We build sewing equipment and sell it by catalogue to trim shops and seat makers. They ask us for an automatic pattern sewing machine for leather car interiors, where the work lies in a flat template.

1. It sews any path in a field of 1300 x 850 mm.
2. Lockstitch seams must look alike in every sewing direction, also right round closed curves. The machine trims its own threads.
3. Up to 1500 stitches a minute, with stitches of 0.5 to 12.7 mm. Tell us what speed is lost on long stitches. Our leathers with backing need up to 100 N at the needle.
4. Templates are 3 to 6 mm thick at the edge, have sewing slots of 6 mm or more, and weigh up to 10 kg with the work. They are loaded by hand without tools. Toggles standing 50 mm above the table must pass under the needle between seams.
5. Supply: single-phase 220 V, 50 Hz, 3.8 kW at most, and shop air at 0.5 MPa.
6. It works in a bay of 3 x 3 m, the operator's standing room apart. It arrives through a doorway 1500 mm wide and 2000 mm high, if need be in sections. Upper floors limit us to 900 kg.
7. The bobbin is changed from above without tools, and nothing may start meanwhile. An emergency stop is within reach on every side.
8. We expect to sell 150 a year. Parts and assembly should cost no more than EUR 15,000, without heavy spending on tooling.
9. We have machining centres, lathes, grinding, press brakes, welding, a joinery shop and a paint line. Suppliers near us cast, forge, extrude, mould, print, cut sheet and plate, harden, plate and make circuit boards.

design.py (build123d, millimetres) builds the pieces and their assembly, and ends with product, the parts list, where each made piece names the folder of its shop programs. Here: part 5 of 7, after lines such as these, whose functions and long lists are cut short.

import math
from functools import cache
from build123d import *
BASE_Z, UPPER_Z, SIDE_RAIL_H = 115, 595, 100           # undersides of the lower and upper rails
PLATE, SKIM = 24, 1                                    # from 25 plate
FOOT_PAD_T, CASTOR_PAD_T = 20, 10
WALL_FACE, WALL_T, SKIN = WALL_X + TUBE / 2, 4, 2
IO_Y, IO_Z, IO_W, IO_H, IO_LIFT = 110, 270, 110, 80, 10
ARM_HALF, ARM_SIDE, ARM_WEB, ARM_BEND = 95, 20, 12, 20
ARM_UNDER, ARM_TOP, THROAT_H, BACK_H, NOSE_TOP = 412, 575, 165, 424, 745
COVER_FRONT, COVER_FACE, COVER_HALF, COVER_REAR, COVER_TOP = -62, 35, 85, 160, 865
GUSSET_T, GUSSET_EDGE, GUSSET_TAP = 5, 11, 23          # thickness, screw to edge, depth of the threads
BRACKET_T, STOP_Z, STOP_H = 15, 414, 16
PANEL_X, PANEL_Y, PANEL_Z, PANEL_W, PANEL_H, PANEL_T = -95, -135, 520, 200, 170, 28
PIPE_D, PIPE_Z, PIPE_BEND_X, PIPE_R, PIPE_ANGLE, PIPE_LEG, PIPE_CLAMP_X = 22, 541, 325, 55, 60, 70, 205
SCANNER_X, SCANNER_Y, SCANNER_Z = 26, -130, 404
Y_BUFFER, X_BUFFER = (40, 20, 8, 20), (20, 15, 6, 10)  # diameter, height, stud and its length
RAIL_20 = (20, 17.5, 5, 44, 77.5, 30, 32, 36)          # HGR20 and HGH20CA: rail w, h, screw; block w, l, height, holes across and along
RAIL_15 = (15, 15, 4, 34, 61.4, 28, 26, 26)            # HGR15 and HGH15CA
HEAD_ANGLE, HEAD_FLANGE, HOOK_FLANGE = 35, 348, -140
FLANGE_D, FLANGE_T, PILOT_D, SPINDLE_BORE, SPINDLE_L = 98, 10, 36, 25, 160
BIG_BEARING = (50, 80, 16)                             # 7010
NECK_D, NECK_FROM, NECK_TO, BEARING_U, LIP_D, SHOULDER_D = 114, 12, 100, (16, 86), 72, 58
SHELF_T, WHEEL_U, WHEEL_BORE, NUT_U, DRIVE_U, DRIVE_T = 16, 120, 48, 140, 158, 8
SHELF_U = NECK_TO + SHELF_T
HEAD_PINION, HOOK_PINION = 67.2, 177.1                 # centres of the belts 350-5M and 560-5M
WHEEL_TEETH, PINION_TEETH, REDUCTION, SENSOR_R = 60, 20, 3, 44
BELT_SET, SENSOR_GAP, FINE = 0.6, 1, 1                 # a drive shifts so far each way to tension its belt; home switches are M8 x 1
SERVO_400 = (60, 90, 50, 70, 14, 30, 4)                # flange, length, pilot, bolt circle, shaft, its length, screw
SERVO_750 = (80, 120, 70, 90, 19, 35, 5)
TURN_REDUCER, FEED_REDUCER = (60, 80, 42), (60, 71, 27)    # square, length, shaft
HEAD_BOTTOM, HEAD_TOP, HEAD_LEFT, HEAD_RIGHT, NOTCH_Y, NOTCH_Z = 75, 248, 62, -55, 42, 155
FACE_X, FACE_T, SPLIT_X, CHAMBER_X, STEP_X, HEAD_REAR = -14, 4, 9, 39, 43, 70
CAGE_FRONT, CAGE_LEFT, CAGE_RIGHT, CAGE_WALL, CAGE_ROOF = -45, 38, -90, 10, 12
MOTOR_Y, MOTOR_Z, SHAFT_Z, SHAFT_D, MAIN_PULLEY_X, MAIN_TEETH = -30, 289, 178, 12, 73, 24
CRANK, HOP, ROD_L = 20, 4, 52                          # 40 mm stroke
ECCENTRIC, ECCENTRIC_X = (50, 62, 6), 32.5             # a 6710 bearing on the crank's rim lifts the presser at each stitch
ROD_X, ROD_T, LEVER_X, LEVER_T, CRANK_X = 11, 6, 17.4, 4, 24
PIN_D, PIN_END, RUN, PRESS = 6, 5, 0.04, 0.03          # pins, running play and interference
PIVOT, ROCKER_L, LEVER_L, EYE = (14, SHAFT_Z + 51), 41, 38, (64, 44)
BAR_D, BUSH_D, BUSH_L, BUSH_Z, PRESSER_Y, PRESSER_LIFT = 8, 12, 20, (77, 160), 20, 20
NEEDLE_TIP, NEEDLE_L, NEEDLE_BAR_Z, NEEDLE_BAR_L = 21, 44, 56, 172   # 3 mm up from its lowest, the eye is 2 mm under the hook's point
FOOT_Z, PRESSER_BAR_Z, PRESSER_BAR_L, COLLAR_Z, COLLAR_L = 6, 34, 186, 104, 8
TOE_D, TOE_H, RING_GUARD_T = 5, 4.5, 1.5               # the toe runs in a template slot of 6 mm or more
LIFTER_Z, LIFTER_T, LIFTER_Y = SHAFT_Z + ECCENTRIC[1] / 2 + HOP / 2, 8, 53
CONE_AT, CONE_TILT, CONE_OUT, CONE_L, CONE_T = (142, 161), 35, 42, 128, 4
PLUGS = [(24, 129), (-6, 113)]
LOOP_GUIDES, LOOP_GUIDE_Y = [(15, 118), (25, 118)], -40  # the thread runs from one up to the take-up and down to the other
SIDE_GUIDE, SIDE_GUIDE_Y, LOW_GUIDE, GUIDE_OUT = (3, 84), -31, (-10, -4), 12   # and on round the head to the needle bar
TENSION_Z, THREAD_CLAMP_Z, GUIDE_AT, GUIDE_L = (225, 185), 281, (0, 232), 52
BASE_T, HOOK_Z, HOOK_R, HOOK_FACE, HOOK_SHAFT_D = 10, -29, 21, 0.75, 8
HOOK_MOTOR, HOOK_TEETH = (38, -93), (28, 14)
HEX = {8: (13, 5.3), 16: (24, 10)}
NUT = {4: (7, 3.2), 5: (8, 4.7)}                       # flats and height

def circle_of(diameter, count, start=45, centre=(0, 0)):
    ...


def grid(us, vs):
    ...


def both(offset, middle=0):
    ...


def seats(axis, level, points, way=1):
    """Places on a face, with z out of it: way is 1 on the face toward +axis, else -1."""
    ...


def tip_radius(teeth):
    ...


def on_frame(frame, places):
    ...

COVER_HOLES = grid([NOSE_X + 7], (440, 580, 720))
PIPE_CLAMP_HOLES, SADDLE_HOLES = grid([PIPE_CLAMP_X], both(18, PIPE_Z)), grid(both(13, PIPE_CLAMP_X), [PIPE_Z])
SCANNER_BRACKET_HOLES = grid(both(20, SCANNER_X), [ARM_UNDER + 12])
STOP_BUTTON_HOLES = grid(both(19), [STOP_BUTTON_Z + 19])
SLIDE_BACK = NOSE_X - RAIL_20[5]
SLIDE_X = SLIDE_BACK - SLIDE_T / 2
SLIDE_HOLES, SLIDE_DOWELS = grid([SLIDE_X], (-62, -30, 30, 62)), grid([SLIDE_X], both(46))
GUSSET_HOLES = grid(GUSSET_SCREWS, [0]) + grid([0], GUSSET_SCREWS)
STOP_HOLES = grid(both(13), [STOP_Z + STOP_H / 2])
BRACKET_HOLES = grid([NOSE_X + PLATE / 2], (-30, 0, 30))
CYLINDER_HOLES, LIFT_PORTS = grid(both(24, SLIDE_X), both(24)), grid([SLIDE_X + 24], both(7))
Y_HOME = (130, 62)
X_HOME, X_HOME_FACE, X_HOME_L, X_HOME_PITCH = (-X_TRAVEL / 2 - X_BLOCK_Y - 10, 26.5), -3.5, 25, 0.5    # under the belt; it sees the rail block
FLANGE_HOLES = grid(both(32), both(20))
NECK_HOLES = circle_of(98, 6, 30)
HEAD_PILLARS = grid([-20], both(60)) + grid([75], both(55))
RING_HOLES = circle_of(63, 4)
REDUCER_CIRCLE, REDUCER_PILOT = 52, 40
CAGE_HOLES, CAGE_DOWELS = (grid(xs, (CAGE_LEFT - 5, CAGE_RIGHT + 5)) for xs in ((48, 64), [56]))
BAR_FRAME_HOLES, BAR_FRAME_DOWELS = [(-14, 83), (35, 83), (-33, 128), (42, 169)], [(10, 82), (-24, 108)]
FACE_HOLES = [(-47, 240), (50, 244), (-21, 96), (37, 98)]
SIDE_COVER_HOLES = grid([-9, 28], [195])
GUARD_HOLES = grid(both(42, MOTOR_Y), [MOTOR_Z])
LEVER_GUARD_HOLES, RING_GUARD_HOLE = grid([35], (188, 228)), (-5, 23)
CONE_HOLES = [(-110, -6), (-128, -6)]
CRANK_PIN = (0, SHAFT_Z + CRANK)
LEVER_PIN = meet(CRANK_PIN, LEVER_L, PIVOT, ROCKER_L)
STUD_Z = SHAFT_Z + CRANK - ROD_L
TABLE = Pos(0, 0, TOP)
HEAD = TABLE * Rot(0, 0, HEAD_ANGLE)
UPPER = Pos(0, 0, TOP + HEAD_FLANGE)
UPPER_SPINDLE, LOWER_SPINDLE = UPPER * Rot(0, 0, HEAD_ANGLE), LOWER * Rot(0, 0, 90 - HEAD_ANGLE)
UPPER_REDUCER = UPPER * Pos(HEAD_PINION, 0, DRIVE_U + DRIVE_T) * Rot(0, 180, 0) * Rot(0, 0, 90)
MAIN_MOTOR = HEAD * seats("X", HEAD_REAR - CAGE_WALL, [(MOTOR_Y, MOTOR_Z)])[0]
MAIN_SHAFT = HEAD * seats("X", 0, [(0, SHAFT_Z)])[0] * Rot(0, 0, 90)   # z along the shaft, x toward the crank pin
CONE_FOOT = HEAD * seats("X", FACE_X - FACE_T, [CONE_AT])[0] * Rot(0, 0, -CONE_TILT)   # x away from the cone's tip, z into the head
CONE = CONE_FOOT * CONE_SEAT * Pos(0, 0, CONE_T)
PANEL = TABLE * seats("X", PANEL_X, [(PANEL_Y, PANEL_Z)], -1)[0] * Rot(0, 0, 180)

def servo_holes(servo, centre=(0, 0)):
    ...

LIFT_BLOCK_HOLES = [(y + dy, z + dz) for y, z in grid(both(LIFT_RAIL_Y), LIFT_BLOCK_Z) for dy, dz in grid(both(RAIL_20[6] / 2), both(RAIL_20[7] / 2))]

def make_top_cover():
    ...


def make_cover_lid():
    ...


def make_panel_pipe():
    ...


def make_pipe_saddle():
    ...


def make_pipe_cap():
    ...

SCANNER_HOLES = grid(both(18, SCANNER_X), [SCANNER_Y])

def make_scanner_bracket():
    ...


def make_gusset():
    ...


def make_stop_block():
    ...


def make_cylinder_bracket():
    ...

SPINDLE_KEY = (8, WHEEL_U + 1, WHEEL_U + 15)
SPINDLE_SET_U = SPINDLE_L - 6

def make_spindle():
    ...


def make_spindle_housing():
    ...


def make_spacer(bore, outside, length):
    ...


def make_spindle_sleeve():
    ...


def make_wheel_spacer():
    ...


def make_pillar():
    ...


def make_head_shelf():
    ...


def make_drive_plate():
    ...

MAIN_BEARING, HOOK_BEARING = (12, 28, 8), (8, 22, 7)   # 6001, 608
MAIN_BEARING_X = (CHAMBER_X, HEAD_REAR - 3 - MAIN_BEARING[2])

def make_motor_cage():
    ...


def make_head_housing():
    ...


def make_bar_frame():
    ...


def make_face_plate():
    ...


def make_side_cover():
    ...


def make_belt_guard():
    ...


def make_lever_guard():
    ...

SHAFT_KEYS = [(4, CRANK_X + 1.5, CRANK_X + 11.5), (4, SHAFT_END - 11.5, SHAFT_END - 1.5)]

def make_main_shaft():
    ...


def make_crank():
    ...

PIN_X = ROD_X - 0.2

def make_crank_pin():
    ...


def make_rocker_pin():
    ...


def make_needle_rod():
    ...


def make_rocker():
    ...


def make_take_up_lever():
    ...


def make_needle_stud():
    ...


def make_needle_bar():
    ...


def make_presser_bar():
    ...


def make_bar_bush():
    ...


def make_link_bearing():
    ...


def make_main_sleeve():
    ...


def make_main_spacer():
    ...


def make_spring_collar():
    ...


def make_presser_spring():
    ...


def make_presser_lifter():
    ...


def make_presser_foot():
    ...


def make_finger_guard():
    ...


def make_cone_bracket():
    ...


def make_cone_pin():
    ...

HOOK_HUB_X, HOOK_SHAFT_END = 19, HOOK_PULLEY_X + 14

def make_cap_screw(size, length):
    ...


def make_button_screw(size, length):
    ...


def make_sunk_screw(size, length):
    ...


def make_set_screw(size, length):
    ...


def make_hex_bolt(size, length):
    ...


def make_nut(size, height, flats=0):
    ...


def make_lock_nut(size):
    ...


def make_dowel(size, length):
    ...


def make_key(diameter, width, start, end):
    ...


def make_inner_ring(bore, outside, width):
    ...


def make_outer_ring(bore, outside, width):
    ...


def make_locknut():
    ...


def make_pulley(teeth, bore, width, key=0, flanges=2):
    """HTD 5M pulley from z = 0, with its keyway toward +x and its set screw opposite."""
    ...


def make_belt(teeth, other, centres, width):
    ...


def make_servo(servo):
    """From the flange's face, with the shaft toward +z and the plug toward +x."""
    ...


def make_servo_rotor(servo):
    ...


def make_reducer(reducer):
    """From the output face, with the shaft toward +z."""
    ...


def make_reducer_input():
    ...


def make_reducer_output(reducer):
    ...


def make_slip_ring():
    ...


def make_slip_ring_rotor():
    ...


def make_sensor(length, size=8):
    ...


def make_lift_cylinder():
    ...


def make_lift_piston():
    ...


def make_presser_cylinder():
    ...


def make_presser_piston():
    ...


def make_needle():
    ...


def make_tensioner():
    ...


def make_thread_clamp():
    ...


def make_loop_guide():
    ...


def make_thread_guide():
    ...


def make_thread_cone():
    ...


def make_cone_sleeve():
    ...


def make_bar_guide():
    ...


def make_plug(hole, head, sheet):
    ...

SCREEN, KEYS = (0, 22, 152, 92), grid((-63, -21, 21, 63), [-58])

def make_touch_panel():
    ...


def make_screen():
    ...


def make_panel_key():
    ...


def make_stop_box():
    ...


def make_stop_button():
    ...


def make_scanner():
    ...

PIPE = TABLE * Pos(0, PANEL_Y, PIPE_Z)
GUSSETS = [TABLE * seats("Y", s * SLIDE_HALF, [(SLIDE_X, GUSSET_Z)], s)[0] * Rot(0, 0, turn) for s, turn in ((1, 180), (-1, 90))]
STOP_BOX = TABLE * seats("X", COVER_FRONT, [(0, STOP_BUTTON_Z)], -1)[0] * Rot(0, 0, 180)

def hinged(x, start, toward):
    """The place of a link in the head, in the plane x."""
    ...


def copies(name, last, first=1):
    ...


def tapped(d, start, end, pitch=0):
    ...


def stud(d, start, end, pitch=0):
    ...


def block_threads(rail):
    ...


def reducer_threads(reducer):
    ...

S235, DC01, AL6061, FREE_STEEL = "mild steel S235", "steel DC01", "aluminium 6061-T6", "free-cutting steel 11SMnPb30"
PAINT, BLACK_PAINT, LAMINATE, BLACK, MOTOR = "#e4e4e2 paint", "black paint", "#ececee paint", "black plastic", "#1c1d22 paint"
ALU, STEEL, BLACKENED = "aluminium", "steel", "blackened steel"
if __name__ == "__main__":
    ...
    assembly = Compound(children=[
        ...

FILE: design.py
        *[at * make_cap_screw(5, 16) for at in on_frame(TABLE, seats("X", SLIDE_BACK - 11, LIFT_BLOCK_HOLES, -1))],  # Lift block screw
        TABLE * Pos(0, 0, STOP_Z) * make_stop_block(),  # Stop block-1
        TABLE * Pos(SLIDE_X, 0, STOP_Z + STOP_H) * make_nut(8, 4),  # Stop nut-1
        TABLE * Pos(SLIDE_X, 0, HEAD_FLANGE + NECK_TO - HEX[8][1]) * make_hex_bolt(8, 25),  # Stop bolt-1
        *[at * make_cap_screw(6, 60) for at in on_frame(TABLE, seats("X", SLIDE_X - 10, STOP_HOLES, -1))],  # Stop block screw
        TABLE * Pos(0, 0, NOSE_TOP) * make_cylinder_bracket(),  # Cylinder bracket-1
        *[at * make_cap_screw(8, 30) for at in on_frame(TABLE, seats("Z", NOSE_TOP + BRACKET_T, BRACKET_HOLES))],  # Cylinder bracket screw
        TABLE * Pos(SLIDE_X, 0, NOSE_TOP + BRACKET_T) * make_lift_cylinder(),  # Lift cylinder-1
        TABLE * Pos(SLIDE_X, 0, NOSE_TOP + BRACKET_T) * make_lift_piston(),  # Lift piston-1
        *[at * make_cap_screw(6, 90) for at in on_frame(TABLE, seats("Z", NOSE_TOP + BRACKET_T + 78, CYLINDER_HOLES))],  # Lift cylinder screw
        UPPER * make_spindle_housing(),  # Spindle housing-2
        UPPER * Pos(0, 0, BEARING_U[0]) * make_outer_ring(*BIG_BEARING),  # Spindle bearing outer ring-3
        UPPER * Pos(0, 0, BEARING_U[0]) * make_inner_ring(*BIG_BEARING),  # Spindle bearing inner ring-3
        UPPER * Pos(0, 0, BEARING_U[0] + BIG_BEARING[2]) * make_spindle_sleeve(),  # Spindle sleeve-2
        UPPER * Pos(0, 0, BEARING_U[1]) * make_outer_ring(*BIG_BEARING),  # Spindle bearing outer ring-4
        UPPER * Pos(0, 0, BEARING_U[1]) * make_inner_ring(*BIG_BEARING),  # Spindle bearing inner ring-4
        UPPER_SPINDLE * make_spindle(),  # Spindle-2
        UPPER * make_head_shelf(),  # Head shelf-1
        *[at * make_cap_screw(6, 20) for at in on_frame(UPPER, seats("Z", NECK_TO + 9, NECK_HOLES))],  # Housing screw
        UPPER * Pos(0, 0, BEARING_U[1] + BIG_BEARING[2]) * make_wheel_spacer(),  # Wheel spacer-2
        UPPER_SPINDLE * make_key(WHEEL_BORE, *SPINDLE_KEY),  # Spindle key-2
        UPPER_SPINDLE * Pos(0, 0, WHEEL_U) * make_pulley(WHEEL_TEETH, WHEEL_BORE, NUT_U - WHEEL_U, 8, 0),  # Spindle wheel-2
        UPPER_SPINDLE * Pos(0, 0, NUT_U) * make_locknut(),  # Spindle nut with thread lock-2
        UPPER_SPINDLE * Pos(0, 3 - SENSOR_R, NUT_U) * make_cap_screw(4, 12),  # Home flag screw-2
        *[at * make_pillar() for at in on_frame(UPPER, seats("Z", SHELF_U, HEAD_PILLARS))],  # Pillar
        UPPER * make_drive_plate(),  # Drive plate-1
        UPPER_REDUCER * make_reducer(TURN_REDUCER),  # Head turn reducer-1
        UPPER_REDUCER * Pos(0, 0, -TURN_REDUCER[1]) * make_reducer_input(),  # Head turn reducer input-1
        UPPER_REDUCER * make_reducer_output(TURN_REDUCER),  # Head turn reducer output-1
        *[at * make_cap_screw(5, 16) for at in on_frame(UPPER_REDUCER, seats("Z", DRIVE_T, circle_of(REDUCER_CIRCLE, 4)))],  # Head reducer screw
        UPPER_REDUCER * Pos(0, 0, DRIVE_U + DRIVE_T - NUT_U - 0.5) * make_pulley(PINION_TEETH, 14, 21, 5),  # Head turn pinion-1
        UPPER_REDUCER * Pos(0, 0, DRIVE_U + DRIVE_T - NUT_U - 0.5) * seats("X", -14 / 2 - 5, [(0, 21 / 2)], -1)[0] * make_set_screw(4, 5),  # Head turn pinion set screw-1
        *[at * make_cap_screw(6, 60) for at in on_frame(UPPER, seats("Z", DRIVE_U + DRIVE_T, HEAD_PILLARS))],  # Pillar screw
        UPPER * Pos(0, 0, WHEEL_U + 10) * make_belt(WHEEL_TEETH, PINION_TEETH, HEAD_PINION, 15),  # Head turn belt-1
        UPPER * Pos(0, 0, DRIVE_U + DRIVE_T) * make_slip_ring(),  # Slip ring-2
        UPPER * Pos(0, 0, DRIVE_U + DRIVE_T) * make_slip_ring_rotor(),  # Slip ring rotor-2
        *[at * make_cap_screw(4, 12) for at in on_frame(UPPER, seats("Z", DRIVE_U + DRIVE_T + 5, RING_HOLES))],  # Slip ring screw
        UPPER_SPINDLE * seats("X", (RUN - SPINDLE_BORE) / 2 - 8, [(0, SPINDLE_SET_U)], -1)[0] * make_set_screw(4, 8),  # Spindle set screw-2
        UPPER * Pos(0, -SENSOR_R, NUT_U + 4 + SENSOR_GAP) * Rot(180, 0, 0) * make_sensor(30),  # Turn home switch-2
        UPPER * Pos(0, -SENSOR_R, DRIVE_U + DRIVE_T) * make_nut(8, 4),  # Switch nut-3
        UPPER_REDUCER * Pos(0, 0, -TURN_REDUCER[1]) * make_servo(SERVO_400),  # Head turn motor-1
        UPPER_REDUCER * Pos(0, 0, -TURN_REDUCER[1]) * make_servo_rotor(SERVO_400),  # Head turn rotor-1
        *[at * make_cap_screw(4, 16) for at in on_frame(UPPER_REDUCER * Pos(0, 0, -TURN_REDUCER[1]), seats("Z", -8, servo_holes(SERVO_400), -1))],  # Head turn motor screw
        *[at * make_cap_screw(8, 30) for at in on_frame(UPPER, seats("Z", NECK_TO, SLIDE_HOLES, -1))],  # Shelf screw
        *[at * make_dowel(6, 30) for at in on_frame(UPPER, seats("Z", NECK_TO, SLIDE_DOWELS))],  # Shelf dowel
        *[at * make_gusset() for at in GUSSETS],  # Gusset
        *[at * seat * make_sunk_screw(5, 25) for at in GUSSETS for seat in seats("Z", GUSSET_T, GUSSET_HOLES)],  # Bracket screw
        # head
        HEAD * make_motor_cage(),  # Motor cage-1
        *[at * make_cap_screw(6, 20) for at in on_frame(HEAD, seats("Z", HEAD_FLANGE - CAGE_ROOF, FLANGE_HOLES, -1))],  # Flange screw
        MAIN_MOTOR * make_servo(SERVO_750),  # Main motor-1
        MAIN_MOTOR * make_servo_rotor(SERVO_750),  # Main rotor-1
        *[at * make_cap_screw(5, 18) for at in on_frame(MAIN_MOTOR, seats("Z", -8, servo_holes(SERVO_750), -1))],  # Main motor screw
        *[HEAD * at * Rot(0, 0, 90) * make_nut(5, NUT[5][1], NUT[5][0]) for at in seats("X", HEAD_REAR - NUT[5][1] - 0.3, servo_holes(SERVO_750, (MOTOR_Y, MOTOR_Z)))],  # Main motor nut
        HEAD * make_head_housing(),  # Head housing-1
        MAIN_SHAFT * Pos(0, 0, MAIN_BEARING_X[1]) * make_outer_ring(*MAIN_BEARING),  # Main bearing outer ring-1
        MAIN_SHAFT * Pos(0, 0, MAIN_BEARING_X[1]) * make_inner_ring(*MAIN_BEARING),  # Main bearing inner ring-1
        MAIN_SHAFT * Pos(0, 0, MAIN_BEARING_X[0] + MAIN_BEARING[2]) * make_main_sleeve(),  # Main sleeve-1
        MAIN_SHAFT * Pos(0, 0, MAIN_BEARING_X[0]) * make_outer_ring(*MAIN_BEARING),  # Main bearing outer ring-2
        MAIN_SHAFT * Pos(0, 0, MAIN_BEARING_X[0]) * make_inner_ring(*MAIN_BEARING),  # Main bearing inner ring-2
        MAIN_SHAFT * make_main_shaft(),  # Main shaft-1
        MAIN_SHAFT * make_key(SHAFT_D, *SHAFT_KEYS[0]),  # Main key-1
        MAIN_SHAFT * make_crank(),  # Crank-1
        MAIN_SHAFT * Pos(HOP / 2, 0, ECCENTRIC_X) * make_inner_ring(*ECCENTRIC),  # Eccentric inner ring-1
        MAIN_SHAFT * Pos(HOP / 2, 0, ECCENTRIC_X) * make_outer_ring(*ECCENTRIC),  # Eccentric outer ring-1
        hinged(LEVER_X, CRANK_PIN, LEVER_PIN) * make_take_up_lever(),  # Take-up lever-1
        hinged(ROD_X, CRANK_PIN, (0, STUD_Z)) * make_needle_rod(),  # Needle rod-1
        *[at * make_link_bearing() for at in on_frame(HEAD, seats("X", ROD_X, [CRANK_PIN, (0, STUD_Z), PIVOT, LEVER_PIN]))],  # Link bearing
        HEAD * seats("X", LEVER_X, [CRANK_PIN])[0] * make_link_bearing(),  # Link bearing-5
        HEAD * seats("X", PIN_X, [CRANK_PIN])[0] * make_crank_pin(),  # Crank pin-1
        hinged(ROD_X, PIVOT, LEVER_PIN) * make_rocker(),  # Rocker-1
        HEAD * seats("X", PIN_X, [PIVOT])[0] * make_rocker_pin(),  # Rocker pin-1
        HEAD * seats("X", PIN_X, [LEVER_PIN])[0] * make_rocker_pin(),  # Rocker pin-2
        *[at * make_dowel(4, 20) for at in on_frame(HEAD, seats("X", SPLIT_X - 12, BAR_FRAME_DOWELS))],  # Head dowel
        HEAD * make_bar_frame(),  # Bar frame-1
        *[HEAD * Pos(0, y, BUSH_Z[1]) * make_bar_bush() for y in (0, PRESSER_Y)],  # Bar bush
        *[HEAD * Pos(0, y, BUSH_Z[0]) * make_bar_bush() for y in (0, PRESSER_Y)],  # Bar bush
        *[at * make_cap_screw(4, 20) for at in on_frame(HEAD, seats("X", SPLIT_X - 12, BAR_FRAME_HOLES, -1))],  # Bar frame screw
        *[HEAD * Pos(0, 0, z + BUSH_L) * make_spacer(BAR_D, 15, 1.5) for z in BUSH_Z],  # Oil felt
        HEAD * seats("X", 0, [(0, STUD_Z)])[0] * make_needle_stud(),  # Needle stud-1
        HEAD * Pos(0, 0, NEEDLE_BAR_Z) * make_needle_bar(),  # Needle bar-1
        HEAD * seats("X", (RUN - BAR_D) / 2 - 6, [(0, STUD_Z)], -1)[0] * make_set_screw(5, 6),  # Stud set screw-1
        HEAD * Pos(0, 0, NEEDLE_TIP) * make_needle(),  # Needle-1
        HEAD * seats("X", -4, [(0, NEEDLE_BAR_Z + 5)], -1)[0] * make_set_screw(3, 3),  # Needle set screw-1
        HEAD * Pos(0, 0, NEEDLE_BAR_Z) * make_bar_guide(),  # Needle bar guide-1
        HEAD * Pos(0, 0, LIFTER_Z) * make_presser_lifter(),  # Presser lifter-1
        HEAD * Pos(0, PRESSER_Y, COLLAR_Z) * make_spring_collar(),  # Spring collar-1
        HEAD * Pos(0, PRESSER_Y, COLLAR_Z + COLLAR_L) * make_presser_spring(),  # Presser spring-1
        HEAD * Pos(0, PRESSER_Y, PRESSER_BAR_Z) * make_presser_bar(),  # Presser bar-1
        HEAD * Pos(0, 0, FOOT_Z) * make_presser_foot(),  # Presser foot-1
        HEAD * Pos(0, 0, FOOT_Z) * make_finger_guard(),  # Finger guard-1
        HEAD * Pos(0, 0, FOOT_Z) * seats("Y", PRESSER_Y + 6 + RING_GUARD_T, [RING_GUARD_HOLE])[0] * make_button_screw(3, 6),  # Finger guard screw-1
        *[at * make_set_screw(4, 5) for at in on_frame(HEAD, seats("X", (RUN - BAR_D) / 2 - 5, grid([PRESSER_Y], (PRESSER_BAR_Z + 7, COLLAR_Z + COLLAR_L / 2, LIFTER_Z + LIFTER_T / 2)), -1))],  # Presser set screw
        HEAD * Pos(0, LIFTER_Y, NOTCH_Z) * make_presser_cylinder(),  # Presser cylinder-1
        HEAD * Pos(0, LIFTER_Y, NOTCH_Z) * make_presser_piston(),  # Presser piston-1
        HEAD * Pos(FACE_X, 0, 0) * make_face_plate(),  # Face plate-1
        *[at * make_button_screw(3, 10) for at in on_frame(HEAD, seats("X", FACE_X - FACE_T, FACE_HOLES, -1))],  # Face screw
        *[at * make_plug(11, 22, FACE_T) for at in on_frame(HEAD, seats("X", FACE_X - FACE_T, PLUGS, -1))],  # Face plug
        HEAD * Pos(0, HEAD_LEFT, 0) * make_side_cover(),  # Side cover-1
        *[at * make_button_screw(3, 6) for at in on_frame(HEAD, seats("Y", HEAD_LEFT + SKIN, SIDE_COVER_HOLES))],  # Side cover screw
        *[at * make_cap_screw(5, 20) for at in on_frame(HEAD, seats("Z", HEAD_TOP - 12, CAGE_HOLES, -1))],  # Cage screw
        *[at * make_dowel(4, 20) for at in on_frame(HEAD, seats("Z", HEAD_TOP - 12, CAGE_DOWELS))],  # Cage dowel
        MAIN_SHAFT * Pos(0, 0, MAIN_BEARING_X[1] + MAIN_BEARING[2]) * make_main_spacer(),  # Main spacer-1
        MAIN_SHAFT * Pos(0, 0, SHAFT_KEYS[1][1] - SHAFT_KEYS[0][1]) * make_key(SHAFT_D, *SHAFT_KEYS[0]),  # Main key-2
        MAIN_SHAFT * Pos(0, 0, MAIN_PULLEY_X) * make_pulley(MAIN_TEETH, SHAFT_D, 21, 4),  # Main pulley-1
        MAIN_SHAFT * Pos(0, 0, MAIN_PULLEY_X) * seats("X", -SHAFT_D / 2 - 5, [(0, 21 / 2)], -1)[0] * make_set_screw(4, 5),  # Main pulley set screw-1
        MAIN_MOTOR * Pos(0, 0, MAIN_PULLEY_X - HEAD_REAR + CAGE_WALL) * make_pulley(MAIN_TEETH, 19, 21, 6, 1),  # Main motor pulley-1
        MAIN_MOTOR * Pos(0, 0, MAIN_PULLEY_X - HEAD_REAR + CAGE_WALL) * seats("X", -19 / 2 - 5, [(0, 21 / 2)], -1)[0] * make_set_screw(4, 5),  # Main motor pulley set screw-1
        hinged(MAIN_PULLEY_X + 10.5, (0, SHAFT_Z), (MOTOR_Y, MOTOR_Z)) * make_belt(MAIN_TEETH, MAIN_TEETH, math.dist((0, SHAFT_Z), (MOTOR_Y, MOTOR_Z)), 15),  # Main belt-1
        HEAD * Pos(HEAD_REAR, 0, 0) * make_belt_guard(),  # Belt guard-1
        *[at * make_button_screw(3, 8) for at in on_frame(HEAD, seats("X", HEAD_REAR + 3, GUARD_HOLES))],  # Guard screw
        *[at * make_tensioner() for at in on_frame(HEAD, seats("Y", HEAD_RIGHT, grid([-3], TENSION_Z), -1))],  # Thread tensioner
        HEAD * seats("Y", CAGE_RIGHT, [(46, THREAD_CLAMP_Z)], -1)[0] * make_thread_clamp(),  # Thread clamp-1
        HEAD * seats("X", FACE_X - FACE_T, [GUIDE_AT], -1)[0] * make_thread_guide(),  # Thread guide-1
        *[at * make_loop_guide() for at in on_frame(HEAD, seats("Y", LOOP_GUIDE_Y, LOOP_GUIDES, -1))],  # Loop guide
        HEAD * seats("Y", SIDE_GUIDE_Y, [SIDE_GUIDE], -1)[0] * Rot(0, 0, 90) * make_loop_guide(),  # Loop guide-3
        HEAD * seats("Z", HEAD_BOTTOM, [LOW_GUIDE], -1)[0] * Rot(0, 0, 90) * make_loop_guide(),  # Loop guide-4
        HEAD * make_lever_guard(),  # Lever guard-1
        *[at * make_button_screw(3, 8) for at in on_frame(HEAD, seats("Y", HEAD_RIGHT - 3, LEVER_GUARD_HOLES, -1))],  # Lever guard screw
        CONE_FOOT * make_cone_bracket(),  # Cone bracket-1
        *[at * make_button_screw(4, 8) for at in on_frame(CONE_FOOT, seats("Z", -CONE_T, CONE_HOLES, -1))],  # Cone bracket screw
        CONE * make_cone_pin(),  # Cone pin-1
        CONE * make_cone_sleeve(),  # Cone sleeve-1
        CONE * make_thread_cone(),  # Thread cone-1
        CONE * Pos(0, 0, -CONE_T) * Rot(180, 0, 0) * make_button_screw(5, 12),  # Cone screw with thread lock-1
        # covers and panel
        TABLE * make_top_cover(),  # Top cover-1
        TABLE * Pos(0, 0, COVER_TOP) * make_cover_lid(),  # Cover lid-1
        TABLE * make_scanner_bracket(),  # Scanner bracket-1
        *[at * make_button_screw(4, 10) for at in on_frame(TABLE, seats("Y", -COVER_HALF - SKIN, SCANNER_BRACKET_HOLES, -1))],  # Scanner bracket screw
        *[at * make_lock_nut(4) for at in on_frame(TABLE, seats("Y", SKIN - COVER_HALF, SCANNER_BRACKET_HOLES))],  # Lock nut
        STOP_BOX * make_stop_box(),  # Stop box-1
        STOP_BOX * make_stop_button(),  # Stop button-1
        *[at * make_button_screw(3, 8) for at in on_frame(TABLE, seats("X", COVER_FRONT + SKIN, STOP_BUTTON_HOLES))],  # Stop box screw
        *[TABLE * at * make_button_screw(4, 8) for s in (1, -1) for at in seats("Y", s * COVER_HALF, COVER_HOLES, s)],  # Cover screw
        TABLE * Pos(0, 0, COVER_TOP) * make_plug(80, 104, SKIN),  # Cover cap-1
        TABLE * Pos(SCANNER_X, SCANNER_Y, SCANNER_Z) * make_scanner(),  # Code scanner-1
        *[at * make_button_screw(3, 8) for at in on_frame(TABLE, seats("Z", SCANNER_Z - SKIN, SCANNER_HOLES, -1))],  # Scanner screw
        PIPE * Pos(PIPE_CLAMP_X, 0, 0) * make_pipe_saddle(),  # Pipe saddle-1
        *[at * make_cap_screw(6, 35) for at in on_frame(TABLE, seats("Y", -ARM_HALF - 20, SADDLE_HOLES, -1))],  # Pipe saddle screw
        PIPE * make_panel_pipe(),  # Panel pipe-1
        PIPE * Pos(PIPE_CLAMP_X, 0, 0) * make_pipe_cap(),  # Pipe cap-1
        *[at * make_cap_screw(6, 30) for at in on_frame(TABLE, seats("Y", PANEL_Y - 17, PIPE_CLAMP_HOLES, -1))],  # Pipe clamp screw
        PANEL * make_touch_panel(),  # Touch panel-1
        PANEL * make_screen(),  # Screen-1
        PANEL * Pos(*KEYS[0], PANEL_T) * make_panel_key(),  # Clamp key-1
        *[PANEL * Pos(*key, PANEL_T) * make_panel_key() for key in KEYS[1:3]],  # Menu key
        PANEL * Pos(*KEYS[3], PANEL_T) * make_panel_key(),  # Start key-1
        PANEL * seats("Y", PIPE_Z - PANEL_Z + 19, [(0, -17)])[0] * make_set_screw(6, 8),  # Panel set screw-1
    ])

    # MIG welds: each piece to those that are there before it
    WELDS = {
        "Front post-1": ["Base front rail-1"],
        "Front post-2": ["Base front rail-1"],
        "Base side rail-1": ["Front post-1"],
        "Base side rail-2": ["Front post-2"],
        "Base centre rail-1": ["Base front rail-1"],
        "Rear post-1": ["Base side rail-1"],
        "Rear post-2": ["Base side rail-2"],
        "Cross rail-1": ["Base centre rail-1", *copies("Rear post", 2)],
        "Half rail-1": ["Base side rail-1", "Base centre rail-1"],
        "Half rail-2": ["Base side rail-2", "Base centre rail-1"],
        "Half rail-3": ["Base side rail-1", "Base centre rail-1"],
        "Half rail-4": ["Base side rail-2", "Base centre rail-1"],
        "Post-1": ["Base side rail-1"],
        "Post-2": ["Base centre rail-1"],
        "Post-3": ["Base side rail-2"],
        "Post-4": ["Base side rail-1"],
        "Post-5": ["Base centre rail-1"],
        "Post-6": ["Base side rail-2"],
        "Tank post-1": ["Base front rail-1"],
        "Top side rail-1": ["Front post-1", "Rear post-1", "Post-1", "Post-4"],
        "Top side rail-2": ["Front post-2", "Rear post-2", "Post-3", "Post-6"],
        "Cross rail-2": [*copies("Front post", 2), "Tank post-1"],
        "Cross rail-3": ["Post-2", *copies("Top side rail", 2)],
        "Cross rail-4": ["Post-5", *copies("Top side rail", 2)],
        "Cross rail-5": copies("Rear post", 2),
        "Bed bearer-1": copies("Cross rail", 3, 2),
        "Bed bearer-2": copies("Cross rail", 3, 2),
        "Hook pad-1": ["Bed bearer-1"],
        "Hook pad-2": ["Bed bearer-2"],
        "Foot pad-1": ["Front post-2", "Base side rail-2"],
        "Foot pad-2": ["Front post-1", "Base side rail-1"],
        "Foot pad-3": ["Base front rail-1"],
        "Foot pad-4": ["Base side rail-2"],
        "Foot pad-5": ["Base side rail-1"],
        "Castor pad-1": ["Base front rail-1"],
        "Castor pad-2": ["Base front rail-1"],
        "Castor pad-3": ["Base side rail-2", "Rear post-2", "Cross rail-1"],
        "Castor pad-4": ["Base side rail-1", "Rear post-1", "Cross rail-1"],
        "Bed-1": [*copies("Cross rail", 5, 2), *copies("Bed bearer", 2)],
        "Rail pad-1": ["Top side rail-1"],
        "Rail pad-2": ["Top side rail-2"],
        "Brace lug-1": ["Front post-2"],
        "Brace lug-2": ["Front post-2"],
        "Brace lug-3": ["Front post-1"],
        "Brace lug-4": ["Front post-1"],
        "Brace lug-5": ["Post-6"],
        "Brace lug-6": ["Post-6"],
        "Brace lug-7": ["Post-4"],
        "Brace lug-8": ["Post-4"],
        "Cabinet wall-1": [*copies("Base side rail", 2), "Base centre rail-1", *copies("Post", 6, 4), *copies("Top side rail", 2)],
        "Cabinet floor-1": [*copies("Base side rail", 2), "Base centre rail-1", *copies("Rear post", 2), "Cabinet wall-1"],
        "Cabinet roof-1": [*copies("Rear post", 2), *copies("Top side rail", 2), "Cabinet wall-1"],
        "Cabinet right-1": ["Base side rail-1", "Rear post-1", "Post-4", "Top side rail-1"],
        "Inlet tray-1": ["Cabinet right-1"],
        "Cabinet left-1": ["Base side rail-2", "Rear post-2", "Post-6", "Top side rail-2"],
        "Outrigger-1": ["Front post-2"],
        "Outrigger-2": ["Front post-1"],
        "Outrigger-3": ["Rear post-2"],
        "Outrigger-4": ["Rear post-1"],
        "Inner bearer-1": ["Outrigger-2", "Outrigger-4"],
        "Inner bearer-2": ["Outrigger-1", "Outrigger-3"],
        "Outer bearer-1": ["Outrigger-2", "Outrigger-4"],
        "Outer bearer-2": ["Outrigger-1", "Outrigger-3"],
        **{name: ["Seam bearer-1"] for name in copies("Splice plate", 4)},
        "Front bearer-1": ["Seam bearer-1"],
        "Front bearer-2": ["Seam bearer-1"],
        "Front bearer-3": ["Seam bearer-1"],
        "Front bearer-4": ["Seam bearer-1"],
        "Short bearer-1": ["Seam bearer-1"],
        "Short bearer-2": ["Seam bearer-1"],
        **{f"Brace bracket-{i}": [f"Wing rail-{1 + i % 2}"] for i in range(1, 5)},
        "Under web-1": ["Arm left-1"],
        "Knee rib-1": ["Arm left-1", "Under web-1"],
        "Column rib-1": ["Arm left-1", "Under web-1"],
        "Back web-1": ["Arm left-1", "Knee rib-1", "Column rib-1"],
        "Nose-1": ["Arm left-1", "Under web-1", "Back web-1"],
        "Arm right-1": ["Under web-1", "Back web-1", "Nose-1"],
        "Foot bar-1": ["Arm left-1"],
        "Foot bar-2": ["Arm right-1"],
        "Cover lid-1": ["Top cover-1"],
    }

    product = {
        "name": "Automatic pattern sewing machine with a turning head",
        "yearly": 150,
        "pieces": {
            "Base front rail": {"folder": "base_front_rail", "material": S235, "finish": PAINT},
            "Front post": {"folder": "front_post", "material": S235, "finish": PAINT},
            "Base side rail": {"folder": "base_side_rail", "material": S235, "finish": PAINT},
            "Base centre rail": {"folder": "base_centre_rail", "material": S235, "finish": PAINT},
            "Rear post": {"folder": "rear_post", "material": S235, "finish": PAINT},
            "Cross rail": {"folder": "cross_rail", "material": S235, "finish": PAINT},
            "Half rail": {"folder": "half_rail", "material": S235, "finish": PAINT},
            "Post": {"folder": "post", "material": S235, "finish": PAINT},
            "Tank post": {"folder": "tank_post", "material": S235, "finish": PAINT},
            "Top side rail": {"folder": "top_side_rail", "material": S235, "finish": PAINT},
            "Bed bearer": {"folder": "bed_bearer", "material": S235, "finish": PAINT},
            "Hook pad": {"folder": "hook_pad", "material": S235, "finish": PAINT},
            "Foot pad": {"folder": "foot_pad", "material": S235, "finish": PAINT, "threads": [tapped(16, (0, 0, -FOOT_PAD_T), (0, 0, 0))]},
            "Castor pad": {"folder": "castor_pad", "material": S235, "finish": PAINT},
            "Bed": {"folder": "bed", "material": S235, "finish": PAINT, "threads": [tapped(8, (*Y_HOME, 0), (*Y_HOME, -PLATE), FINE)]},
            "Rail pad": {"folder": "rail_pad", "material": S235, "finish": PAINT},
            "Brace lug": {"folder": "brace_lug", "material": S235, "finish": PAINT},
            "Cabinet wall": {"folder": "cabinet_wall", "material": DC01, "finish": PAINT},
            "Cabinet floor": {"folder": "cabinet_floor", "material": DC01, "finish": PAINT},
            "Cabinet roof": {"folder": "cabinet_roof", "material": DC01, "finish": PAINT},
            "Cabinet right": {"folder": "cabinet_right", "material": DC01, "finish": PAINT},
            "Inlet tray": {"folder": "inlet_tray", "material": DC01, "finish": PAINT},
            "Cabinet left": {"folder": "cabinet_left", "material": DC01, "finish": PAINT},
            "Outrigger": {"folder": "outrigger", "material": S235, "finish": PAINT},
            "Inner bearer": {"folder": "inner_bearer", "material": S235, "finish": PAINT},
            "Outer bearer": {"folder": "outer_bearer", "material": S235, "finish": PAINT},
            "Seam bearer": {"folder": "seam_bearer", "material": S235, "finish": PAINT},
            "Front bearer": {"folder": "front_bearer", "material": S235, "finish": PAINT},
            "Short bearer": {"folder": "short_bearer", "material": S235, "finish": PAINT},
            "Splice plate": {"folder": "splice_plate", "material": S235, "finish": PAINT},
            "Inner splice screw": {"bought": "ISO4762 M8x50"},
            "Outer splice screw": {"bought": "ISO4762 M8x70"},
            "Post screw": {"bought": "ISO7380 M6x10"},
            "Castor plate": {"bought": "swivel castor 75 mm, 250 kg", "finish": "zinc steel", "material": "steel"},
            "Castor fork": {"bought": "swivel castor 75 mm, 250 kg", "finish": "zinc steel", "material": "steel"},
            "Castor wheel": {"bought": "swivel castor 75 mm, 250 kg", "finish": BLACK, "material": "PA6", "grams": 160},
            "Castor bolt": {"bought": "ISO4017 M8x12"},
            "Foot nut": {"bought": "ISO4032 M16"},
            "Levelling foot": {"bought": "levelling foot 80 mm, M16, 1000 kg", "finish": "zinc steel", "material": "steel", "grams": 800, "threads": [stud(16, (0, 0, BASE_Z + 20), (0, 0, 54))]},
            "Foot sole": {"bought": "levelling foot 80 mm, M16, 1000 kg", "finish": "#d9822b plastic", "material": "PA6", "grams": 70},
            "Y rail": {"bought": "HGR20 profile rail, 1040 long", "finish": STEEL, "material": "steel", "grams": 2300},
            "Y rail screw": {"bought": "ISO4762 M5x20"},
            "Y block": {"bought": "HGH20CA rail block with wipers", "finish": STEEL, "material": "steel", "grams": 300, "threads": block_threads(RAIL_20)},
            "Y stop": {"folder": "y_stop", "material": S235, "finish": BLACKENED},
            "Y buffer": {"bought": "rubber buffer 40 x 20, M8, 70 Shore A", "finish": "black rubber", "material": "rubber", "grams": 35, "threads": [stud(8, (0, 0, 0), (0, 0, -Y_BUFFER[3]))]},
            "Y stop screw": {"bought": "ISO4762 M8x70"},
            "Motor mount": {"folder": "motor_mount", "material": AL6061, "finish": ALU},
            "Y motor": {"bought": "AC servo motor 750 W 220 V, 2.4 N m, 3000 rpm, 80 flange, absolute encoder", "finish": MOTOR, "material": "aluminium", "grams": 2500},
            "Y rotor": {"bought": "AC servo motor 750 W 220 V, 2.4 N m, 3000 rpm, 80 flange, absolute encoder", "finish": STEEL, "material": "steel"},
            "Y motor screw": {"bought": "ISO4762 M5x16"},
            "Coupling": {"bought": "bellows coupling 40 x 50, clamp hubs 17 and 19", "finish": ALU, "material": "aluminium", "grams": 130},
            "Mount screw": {"bought": "ISO4762 M8x35"},
            "Ball screw": {"bought": "ball screw SFE2520, 25 x 20 lead, with nut and wipers", "finish": STEEL, "material": "steel", "grams": 3700},
            "Ball nut": {"bought": "ball screw SFE2520, 25 x 20 lead, with nut and wipers", "finish": STEEL, "material": "steel", "grams": 750},
            "Nut block": {"folder": "nut_block", "material": AL6061, "finish": ALU},
            "Nut screw": {"bought": "ISO4762 M6x25"},
            "Floating support": {"bought": "BF20 floating bearing unit", "finish": BLACKENED, "material": "steel", "grams": 600},
            "Floating bearing ring": {"bought": "BF20 floating bearing unit", "finish": STEEL, "material": "steel", "grams": 60},
            "Fixed support": {"bought": "BK20 fixed bearing unit, paired angular contact, with locknut", "finish": BLACKENED, "material": "steel", "grams": 1050},
            "Fixed bearing ring": {"bought": "BK20 fixed bearing unit, paired angular contact, with locknut", "finish": STEEL, "material": "steel", "grams": 200},
            "Support screw": {"bought": "ISO4762 M8x70"},
            "Y home switch": {"bought": "inductive home switch M8 x 1, 24 V PNP, 2 mm on any metal, long barrel", "finish": "chrome", "material": "brass", "grams": 25, "threads": [stud(8, (0, 0, 0), (0, 0, -80), FINE)]},
            "Switch nut": {"bought": "thin locknut M8 x 1", "finish": "chrome", "material": "brass", "threads": [tapped(8, (0, 0, 0), (0, 0, 4), FINE)]},
            "Saddle": {"folder": "saddle", "material": AL6061, "finish": ALU},
            "Saddle screw": {"bought": "ISO4762 M5x25"},
            "Nut block screw": {"bought": "ISO4762 M6x30"},
            "Riser dowel": {"bought": "ISO2338 6x20"},
            "Spindle housing": {"folder": "spindle_housing", "material": AL6061, "finish": PAINT},
            "Spindle bearing outer ring": {"bought": "angular contact bearing 7010 2RS, 50 x 80 x 16", "finish": STEEL, "material": "steel", "grams": 170},
            "Spindle bearing inner ring": {"bought": "angular contact bearing 7010 2RS, 50 x 80 x 16", "finish": STEEL, "material": "steel", "grams": 90},
            "Spindle sleeve": {"folder": "spindle_sleeve", "material": AL6061, "finish": ALU},
            "Spindle": {"folder": "spindle", "material": "alloy steel 42CrMo4", "finish": BLACKENED, "threads": [stud(45, (0, 0, NUT_U), (0, 0, NUT_U + 10.5), 1.5)]},
            "Hook plate": {"folder": "hook_plate", "material": AL6061, "finish": ALU},
            "Housing screw": {"bought": "ISO4762 M6x20"},
            "Wheel spacer": {"folder": "wheel_spacer", "material": FREE_STEEL, "finish": BLACKENED},
            "Spindle key": {"bought": "square key 8 x 8 x 14, round ends", "finish": STEEL, "material": "steel"},
            "Spindle wheel": {"bought": "toothed pulley HTD 5M, 60 teeth, bore 48", "finish": ALU, "material": "aluminium", "threads": [tapped(4, (0, 3 - SENSOR_R, 20), (0, 3 - SENSOR_R, 0))]},
            "Spindle nut with thread lock": {"bought": "locknut KM9, M45 x 1.5", "finish": STEEL, "material": "steel", "threads": [tapped(45, (0, 0, 0), (0, 0, 10), 1.5)]},
            "Home flag screw": {"bought": "ISO4762 M4x12"},
            "Hook turn reducer": {"bought": "planetary reducer 3:1, size 60, 16 N m", "finish": ALU, "material": "aluminium", "grams": 900, "threads": reducer_threads(TURN_REDUCER)},
            "Hook turn reducer input": {"bought": "planetary reducer 3:1, size 60, 16 N m", "finish": STEEL, "material": "steel", "grams": 90},
            "Hook turn reducer output": {"bought": "planetary reducer 3:1, size 60, 16 N m", "finish": STEEL, "material": "steel"},
            "Hook reducer screw": {"bought": "ISO4762 M5x20"},

            "Hook turn pinion": {"bought": "toothed pulley HTD 5M, 20 teeth, bore 14", "finish": ALU, "material": "aluminium", "threads": [tapped(4, (-tip_radius(PINION_TEETH), 0, 21 / 2), (-14 / 2, 0, 21 / 2))]},
            "Hook turn pinion set screw": {"bought": "ISO4026 M4x5"},
            "Hook turn motor": {"bought": "AC servo motor 400 W 220 V, 1.27 N m, 3000 rpm, 60 flange, absolute encoder", "finish": MOTOR, "material": "aluminium", "grams": 1100},
            "Hook turn rotor": {"bought": "AC servo motor 400 W 220 V, 1.27 N m, 3000 rpm, 60 flange, absolute encoder", "finish": STEEL, "material": "steel"},
            "Hook turn motor screw": {"bought": "ISO4762 M4x16"},
            "Hook turn belt": {"bought": "toothed belt 560-5M-15", "finish": "black rubber", "material": "rubber"},
            "Turn guard": {"folder": "turn_guard", "material": "PA12", "finish": BLACK},
            "Turn guard screw": {"bought": "ISO7380 M4x10"},
            "Pillar": {"folder": "pillar", "material": AL6061, "finish": ALU},
            "Ring plate": {"folder": "ring_plate", "material": AL6061, "finish": ALU, "threads": [tapped(8, (0, -SENSOR_R, DRIVE_U + DRIVE_T), (0, -SENSOR_R, DRIVE_U), FINE)]},
            "Pillar screw": {"bought": "ISO4762 M6x60"},
            "Thick washer": {"folder": "thick_washer", "material": FREE_STEEL, "finish": BLACKENED},
            "Hook shim": {"bought": "laminated shim washer 9 x 22 x 1, peels by 0.025", "finish": "stainless steel", "material": "steel"},
            "Hook plate washer": {"bought": "ISO7089 M8"},
            "Hook plate screw": {"bought": "ISO4762 M8x35"},
            "Hook plate dowel": {"bought": "ISO2338 6x30"},
            "Slip ring": {"bought": "slip ring with a rotary union for air or oil, 220 V 10 A power, encoder and signal ways", "finish": "#1479b8 paint", "material": "aluminium", "grams": 900},
            "Slip ring rotor": {"bought": "slip ring with a rotary union for air or oil, 220 V 10 A power, encoder and signal ways", "finish": STEEL, "material": "steel"},
            "Slip ring screw": {"bought": "ISO4762 M4x12"},
            "Spindle set screw": {"bought": "ISO4026 M4x8"},
            "Turn home switch": {"bought": "inductive home switch M8 x 1, 24 V PNP, 2 mm on any metal", "finish": "chrome", "material": "brass", "grams": 12, "threads": [stud(8, (0, 0, 0), (0, 0, -30), FINE)]},
            "Hook housing": {"folder": "hook_housing", "material": AL6061, "finish": ALU},
            "Hook bearing outer ring": {"bought": "BEARING 608"},
            "Hook bearing inner ring": {"bought": "BEARING 608"},
            "Hook sleeve": {"folder": "hook_sleeve", "material": "phosphor bronze", "finish": "bronze"},
            "Hook shaft": {"folder": "hook_shaft", "material": "alloy steel 42CrMo4", "finish": STEEL},
            "Hook base": {"folder": "hook_base", "material": AL6061, "finish": ALU},
            "Hook housing screw": {"bought": "ISO4762 M4x12"},
            "Flange screw": {"bought": "ISO4762 M6x20"},
            "Hook motor": {"bought": "AC servo motor 400 W 220 V, 1.27 N m, 3000 rpm, 60 flange, absolute encoder", "finish": MOTOR, "material": "aluminium", "grams": 1100},
            "Hook rotor": {"bought": "AC servo motor 400 W 220 V, 1.27 N m, 3000 rpm, 60 flange, absolute encoder", "finish": STEEL, "material": "steel"},
            "Hook motor screw": {"bought": "ISO4762 M4x16"},
            "Hook motor nut": {"bought": "ISO4032 M4"},
            "Spindle cap": {"bought": "cable entry plug 36 for three leads, NBR", "finish": "black rubber", "material": "rubber NBR"},
            "Oil fitting": {"bought": "push-in fitting M5 for a 3 mm tube", "finish": "nickel", "material": "brass", "threads": [stud(5, (0, 0, 0), (0, 0, -4))]},
            "Oil tray": {"folder": "oil_tray", "material": "PA12", "finish": BLACK},
            "Tray felt": {"bought": "oil felt pad 46 x 34 x 4", "finish": "white felt", "material": "felt"},
            "Tray screw": {"bought": "ISO7380 M3x8"},
            "Hook spacer": {"folder": "hook_spacer", "material": FREE_STEEL, "finish": BLACKENED},
            "Hook pulley": {"bought": "toothed pulley HTD 5M, 14 teeth, bore 8", "finish": ALU, "material": "aluminium", "threads": [tapped(4, (-tip_radius(HOOK_TEETH[1]), 0, 14 / 2), (-HOOK_SHAFT_D / 2, 0, 14 / 2))]},
            "Hook pulley set screw": {"bought": "ISO4026 M4x4"},
            "Hook motor pulley": {"bought": "toothed pulley HTD 5M, 28 teeth, bore 14", "finish": ALU, "material": "aluminium", "threads": [tapped(4, (-tip_radius(HOOK_TEETH[0]), 0, 14 / 2), (-14 / 2, 0, 14 / 2))]},
            "Hook motor pulley set screw": {"bought": "ISO4026 M4x5"},
            "Hook belt": {"bought": "toothed belt 255-5M-9", "finish": "black rubber", "material": "rubber"},
            "Hook guard": {"folder": "hook_guard", "material": "PA12", "finish": BLACK},
            "Guard screw": {"bought": "ISO7380 M3x8"},
            "Hook": {"bought": "rotary hook with basket, double capacity, oiled through its shaft", "finish": STEEL, "material": "steel", "grams": 70, "threads": [tapped(4, (-9, 0, HOOK_HUB_X + 5), (-4, 0, HOOK_HUB_X + 5))]},
            "Hook basket": {"bought": "rotary hook with basket, double capacity, oiled through its shaft", "finish": STEEL, "material": "steel", "grams": 25},
            "Bobbin case": {"bought": "bobbin case with spring latch and bobbin, double capacity", "finish": STEEL, "material": "steel", "grams": 15},
            "Bobbin": {"bought": "bobbin case with spring latch and bobbin, double capacity", "finish": ALU, "material": "aluminium", "grams": 5},
            "Hook set screw": {"bought": "ISO4026 M4x5"},
            "Plate carrier": {"folder": "plate_carrier", "material": AL6061, "finish": ALU},
            "Knife motor": {"bought": "stepper motor NEMA 14, 24 V 1 A, 0.18 N m, with encoder and 10:1 planetary gearhead", "finish": MOTOR, "material": "steel", "grams": 330, "threads": [tapped(3, (x, y, 0), (x, y, -5)) for x, y in grid(both(13), both(13))]},
            "Knife rotor": {"bought": "stepper motor NEMA 14, 24 V 1 A, 0.18 N m, with encoder and 10:1 planetary gearhead", "finish": STEEL, "material": "steel"},
            "Knife motor screw": {"bought": "ISO10642 M3x10"},
            "Moving knife": {"folder": "moving_knife", "material": "case-hardening steel 16MnCr5", "finish": STEEL},
            "Knife set screw": {"bought": "ISO4026 M3x3"},
            "Basket finger": {"folder": "basket_finger", "material": "stainless steel 304", "finish": "stainless steel"},
            "Finger screw": {"bought": "ISO7380 M3x6"},
            "Carrier screw": {"bought": "ISO10642 M4x12"},
            "Needle plate": {"folder": "needle_plate", "material": "alloy steel 42CrMo4", "finish": BLACKENED},
            "Fixed knife": {"folder": "fixed_knife", "material": "tool steel O1", "finish": STEEL, "flexible": True},
            "Fixed knife screw": {"bought": "ISO7380 M3x5"},
            "Needle plate screw": {"bought": "ISO10642 M3x12"},
            "Arm left": {"folder": "arm_left", "material": S235, "finish": PAINT},
            "Under web": {"folder": "under_web", "material": S235, "finish": PAINT},
            "Knee rib": {"folder": "knee_rib", "material": S235, "finish": PAINT},
            "Column rib": {"folder": "column_rib", "material": S235, "finish": PAINT},
            "Back web": {"folder": "back_web", "material": S235, "finish": PAINT},
            "Nose": {"folder": "nose", "material": S235, "finish": PAINT},
            "Arm right": {"folder": "arm_right", "material": S235, "finish": PAINT},
            "Foot bar": {"folder": "foot_bar", "material": S235, "finish": PAINT},
            "Arm dowel": {"bought": "ISO2338 10x40"},
            "Arm bolt": {"bought": "ISO4762 M16x45"},
            "Arm lid": {"folder": "arm_lid", "material": DC01, "finish": PAINT},
            "Arm lid screw": {"bought": "ISO7380 M5x12"},
            "Cable bushing": {"bought": "cable bushing for a 44 hole", "finish": "black rubber", "material": "rubber"},
            "Main switch": {"bought": "main switch 2 poles 25 A, lockable, for panel mounting", "finish": "grey plastic", "material": "PA6", "grams": 120, "threads": [tapped(4, (x, 0, 0), (x, 0, -10)) for x in both(18)]},
            "Main switch screw": {"bought": "ISO7380 M4x10"},
            "Switch knob": {"bought": "knob of the main switch", "finish": "red plastic", "material": "PA6"},
            "Servo driver": {"bought": "servo driver 220 V, 750 W, 4.5 A, 13 A peak, with STO", "finish": "#3a3d42 plastic", "grams": 1000},
            "Motion controller": {"bought": "pattern sewing motion controller, 8 axes, 24 V 15 W", "finish": "grey paint", "grams": 600},
            "Stepper driver": {"bought": "closed-loop stepper driver 24 V 2 A", "finish": BLACK, "grams": 230},
            "Power supply": {"bought": "power supply 220 V to 24 V, 240 W, with output fuse", "finish": ALU, "grams": 900},
            "Valve island": {"bought": "valve island, 3 solenoid valves 5/2, 24 V 2 W, with throttles, pressure switch and check valves piloted by its supply", "finish": ALU, "grams": 700},
            "Safety relay": {"bought": "safety relay 24 V, two channels", "finish": "yellow plastic", "grams": 200},
            "Contactor": {"bought": "contactor 25 A, 24 V coil", "finish": "grey plastic", "grams": 400},
            "Mains filter": {"bought": "mains filter 250 V 20 A", "finish": "zinc steel", "grams": 450},
            "Circuit breaker": {"bought": "circuit breaker, 2 poles, 20 A", "finish": "white plastic", "grams": 250},
            "Fuse block": {"bought": "distribution block 250 V 32 A, six branches with 10 A fuses and a separate way with 4 A", "finish": "grey plastic", "grams": 260},
            "Dump valve": {"bought": "soft-start and dump valve 3/2, G1/4, 24 V 2 W, vents without power", "finish": ALU, "grams": 280},
            "Unit screw": {"bought": "ISO7380 M4x6"},
            "Earth bar": {"bought": "earth bar, brass, four M5 terminals for 6 mm2", "finish": "brass", "material": "brass"},
            "Earth washer": {"bought": "serrated lock washer DIN 6798 A5.3", "finish": "zinc steel", "material": "steel"},
            "Earth screw": {"bought": "ISO4762 M5x16"},
            "Board standoff": {"bought": "hexagon standoff M3 x 10, male and female", "finish": "brass", "material": "brass", "threads": [stud(3, (0, 0, 0), (0, 0, -5)), tapped(3, (0, 0, IO_LIFT), (0, 0, 3))]},
            "IO board": {"folder": "io_board", "material": "FR4", "finish": "green"},
            "Board screw": {"bought": "ISO7380 M3x6"},
            "Mains gland": {"bought": "cable gland M20 x 1.5", "finish": "grey plastic", "material": "PA6", "threads": [stud(20, (0, 0, 0), (0, 0, -10), 1.5)]},
            "Gland nut": {"bought": "gland locknut M20 x 1.5", "finish": "grey plastic", "material": "PA6", "threads": [tapped(20, (0, 0, 0), (0, 0, 6), 1.5)]},
            "Cabinet door": {"folder": "cabinet_door", "material": DC01, "finish": PAINT},
            "Fan": {"bought": "fan 120 mm, 24 V 4 W", "finish": BLACK, "material": "PBT", "grams": 160, "threads": [tapped(4, (x, y, 0), (x, y, 25)) for x, y in grid(both(52.5), both(52.5))]},
            "Door earth screw": {"bought": "ISO7380 M5x12"},
            "Door earth nut": {"bought": "ISO7040 M5"},
            "Lock nut": {"bought": "ISO10511 M4"},
            "Fan screw": {"bought": "ISO7380 M4x12"},
            "Door screw": {"bought": "ISO7380 M5x8"},
            "Air regulator": {"bought": "air filter-regulator G1/4, 0.05 to 0.85 MPa, with gauge and 8 mm push-in ports", "finish": "#1b2740 plastic", "material": "aluminium", "grams": 380},
            "Filter bowl": {"bought": "air filter-regulator G1/4, 0.05 to 0.85 MPa, with gauge and 8 mm push-in ports", "finish": ALU, "material": "aluminium", "grams": 110},
            "Regulator screw": {"bought": "ISO7380 M4x6"},
            "Oil tank": {"bought": "hook oil tank 0.25 l with metering pump, 24 V", "finish": "white plastic", "material": "PP", "grams": 350},
            "Tank screw": {"bought": "ISO7380 M5x10"},
            "Centre panel": {"folder": "centre_panel", "material": "plywood", "finish": LAMINATE},
            "Left wing": {"folder": "left_wing", "material": "plywood", "finish": LAMINATE},
            "Right wing": {"folder": "right_wing", "material": "plywood", "finish": LAMINATE},
            "Front panel": {"folder": "front_panel", "material": "plywood", "finish": LAMINATE},
            "Flap": {"folder": "flap", "material": "plywood", "finish": LAMINATE},
            "Front band": {"bought": "PVC edge band 15 x 2, front corner", "finish": "#2b2d3a plastic", "material": "PVC"},
            "Wing band": {"bought": "PVC edge band 15 x 2, wing", "finish": "#2b2d3a plastic", "material": "PVC"},
            "Rear band": {"bought": "PVC edge band 15 x 2, rear", "finish": "#2b2d3a plastic", "material": "PVC"},
            "Flap band": {"bought": "PVC edge band 15 x 2, flap", "finish": "#2b2d3a plastic", "material": "PVC"},
            "Wing rail": {"folder": "wing_rail", "material": S235, "finish": PAINT},
            "Brace bracket": {"folder": "brace_bracket", "material": S235, "finish": PAINT},
            "Table screw": {"bought": "ISO10642 M5x20"},
            "Bracket screw": {"bought": "ISO10642 M5x25"},
            "Bracket nut": {"bought": "ISO7040 M5"},
            "Upper brace": {"folder": "upper_brace", "material": S235, "finish": PAINT},
            "Lower brace": {"folder": "lower_brace", "material": S235, "finish": PAINT},
            "Brace foot bolt": {"bought": "ISO4017 M8x45"},
            "Brace bolt": {"bought": "ISO4017 M8x40"},
            "Brace nut": {"bought": "ISO7040 M8"},
            "Hinge": {"bought": "butt hinge 60 x 52", "finish": "zinc steel", "material": "steel"},
            "Hinge leaf": {"bought": "butt hinge 60 x 52", "finish": "zinc steel", "material": "steel"},
            "Flap latch": {"bought": "barrel bolt 9 x 82", "finish": "zinc steel", "material": "steel"},
            "Flap bolt": {"bought": "barrel bolt 9 x 82", "finish": "zinc steel", "material": "steel"},
            "Flap keeper": {"bought": "keeper for a 9 mm bolt", "finish": "zinc steel", "material": "steel"},
            "Latch screw": {"bought": "WOOD 4x12"},
            "Flap stop": {"folder": "flap_stop", "material": DC01, "finish": PAINT},
            "Stop screw": {"bought": "WOOD 4x12"},
            "Edge stop box": {"bought": "emergency stop button in a flanged box, 2 NC contacts", "finish": "yellow plastic", "material": "PC", "grams": 55},
            "Edge stop button": {"bought": "emergency stop button in a flanged box, 2 NC contacts", "finish": "red plastic", "material": "PC", "grams": 15},
            "Deck cover": {"folder": "deck_cover", "material": DC01, "finish": PAINT},
            "Chain anchor": {"folder": "chain_anchor", "material": DC01, "finish": BLACK_PAINT},
            "Deck screw": {"bought": "WOOD 4x16"},
            "Hatch": {"folder": "hatch", "material": "acrylic", "finish": "#27493c plastic"},
            "Hatch switch": {"bought": "cover interlock switch 24 V, flanged, with a 0.5 N plunger, 2 NO contacts", "finish": BLACK, "material": "PBT", "grams": 20},
            "Riser": {"folder": "riser", "material": AL6061, "finish": ALU},
            "Riser cap": {"folder": "riser_cap", "material": AL6061, "finish": ALU},
            "Beam": {"folder": "beam", "material": "aluminium 6063-T6", "finish": ALU},
            "Beam screw": {"bought": "ISO4762 M6x100"},
            "X rail": {"bought": "HGR15 profile rail, 1760 long", "finish": STEEL, "material": "steel", "grams": 2500},
            "X rail screw": {"bought": "ISO4762 M4x16"},
            "X block": {"bought": "HGH15CA rail block with wipers", "finish": STEEL, "material": "steel", "grams": 180, "threads": block_threads(RAIL_15)},
            "X buffer": {"bought": "rubber buffer 20 x 15, M6, 70 Shore A", "finish": "black rubber", "material": "rubber", "grams": 12, "threads": [stud(6, (0, 0, 0), (0, 0, -X_BUFFER[3]))]},
            "X home switch": {"bought": "inductive home switch M5 x 0.5, 24 V PNP, 1.5 mm", "finish": "chrome", "material": "steel", "grams": 5, "threads": [stud(5, (0, 0, 0), (0, 0, -X_HOME_L), X_HOME_PITCH)]},
            "Drive housing": {"folder": "drive_housing", "material": AL6061, "finish": ALU},
            "X reducer": {"bought": "planetary reducer 3:1, size 60, 16 N m, flat flange", "finish": ALU, "material": "aluminium", "grams": 900, "threads": reducer_threads(FEED_REDUCER)},
            "X reducer input": {"bought": "planetary reducer 3:1, size 60, 16 N m, flat flange", "finish": STEEL, "material": "steel", "grams": 90},
            "X reducer output": {"bought": "planetary reducer 3:1, size 60, 16 N m, flat flange", "finish": STEEL, "material": "steel"},
            "X pulley": {"bought": "toothed pulley HTD 5M, 20 teeth, bore 14", "finish": ALU, "material": "aluminium", "threads": [tapped(4, (-tip_radius(PINION_TEETH), 0, 21 / 2), (-14 / 2, 0, 21 / 2))]},
            "X pulley set screw": {"bought": "ISO4026 M4x5"},
            "X reducer screw": {"bought": "ISO4762 M5x16"},
            "X motor": {"bought": "AC servo motor 400 W 220 V, 1.27 N m, 3000 rpm, 60 flange, absolute encoder", "finish": MOTOR, "material": "aluminium", "grams": 1100},
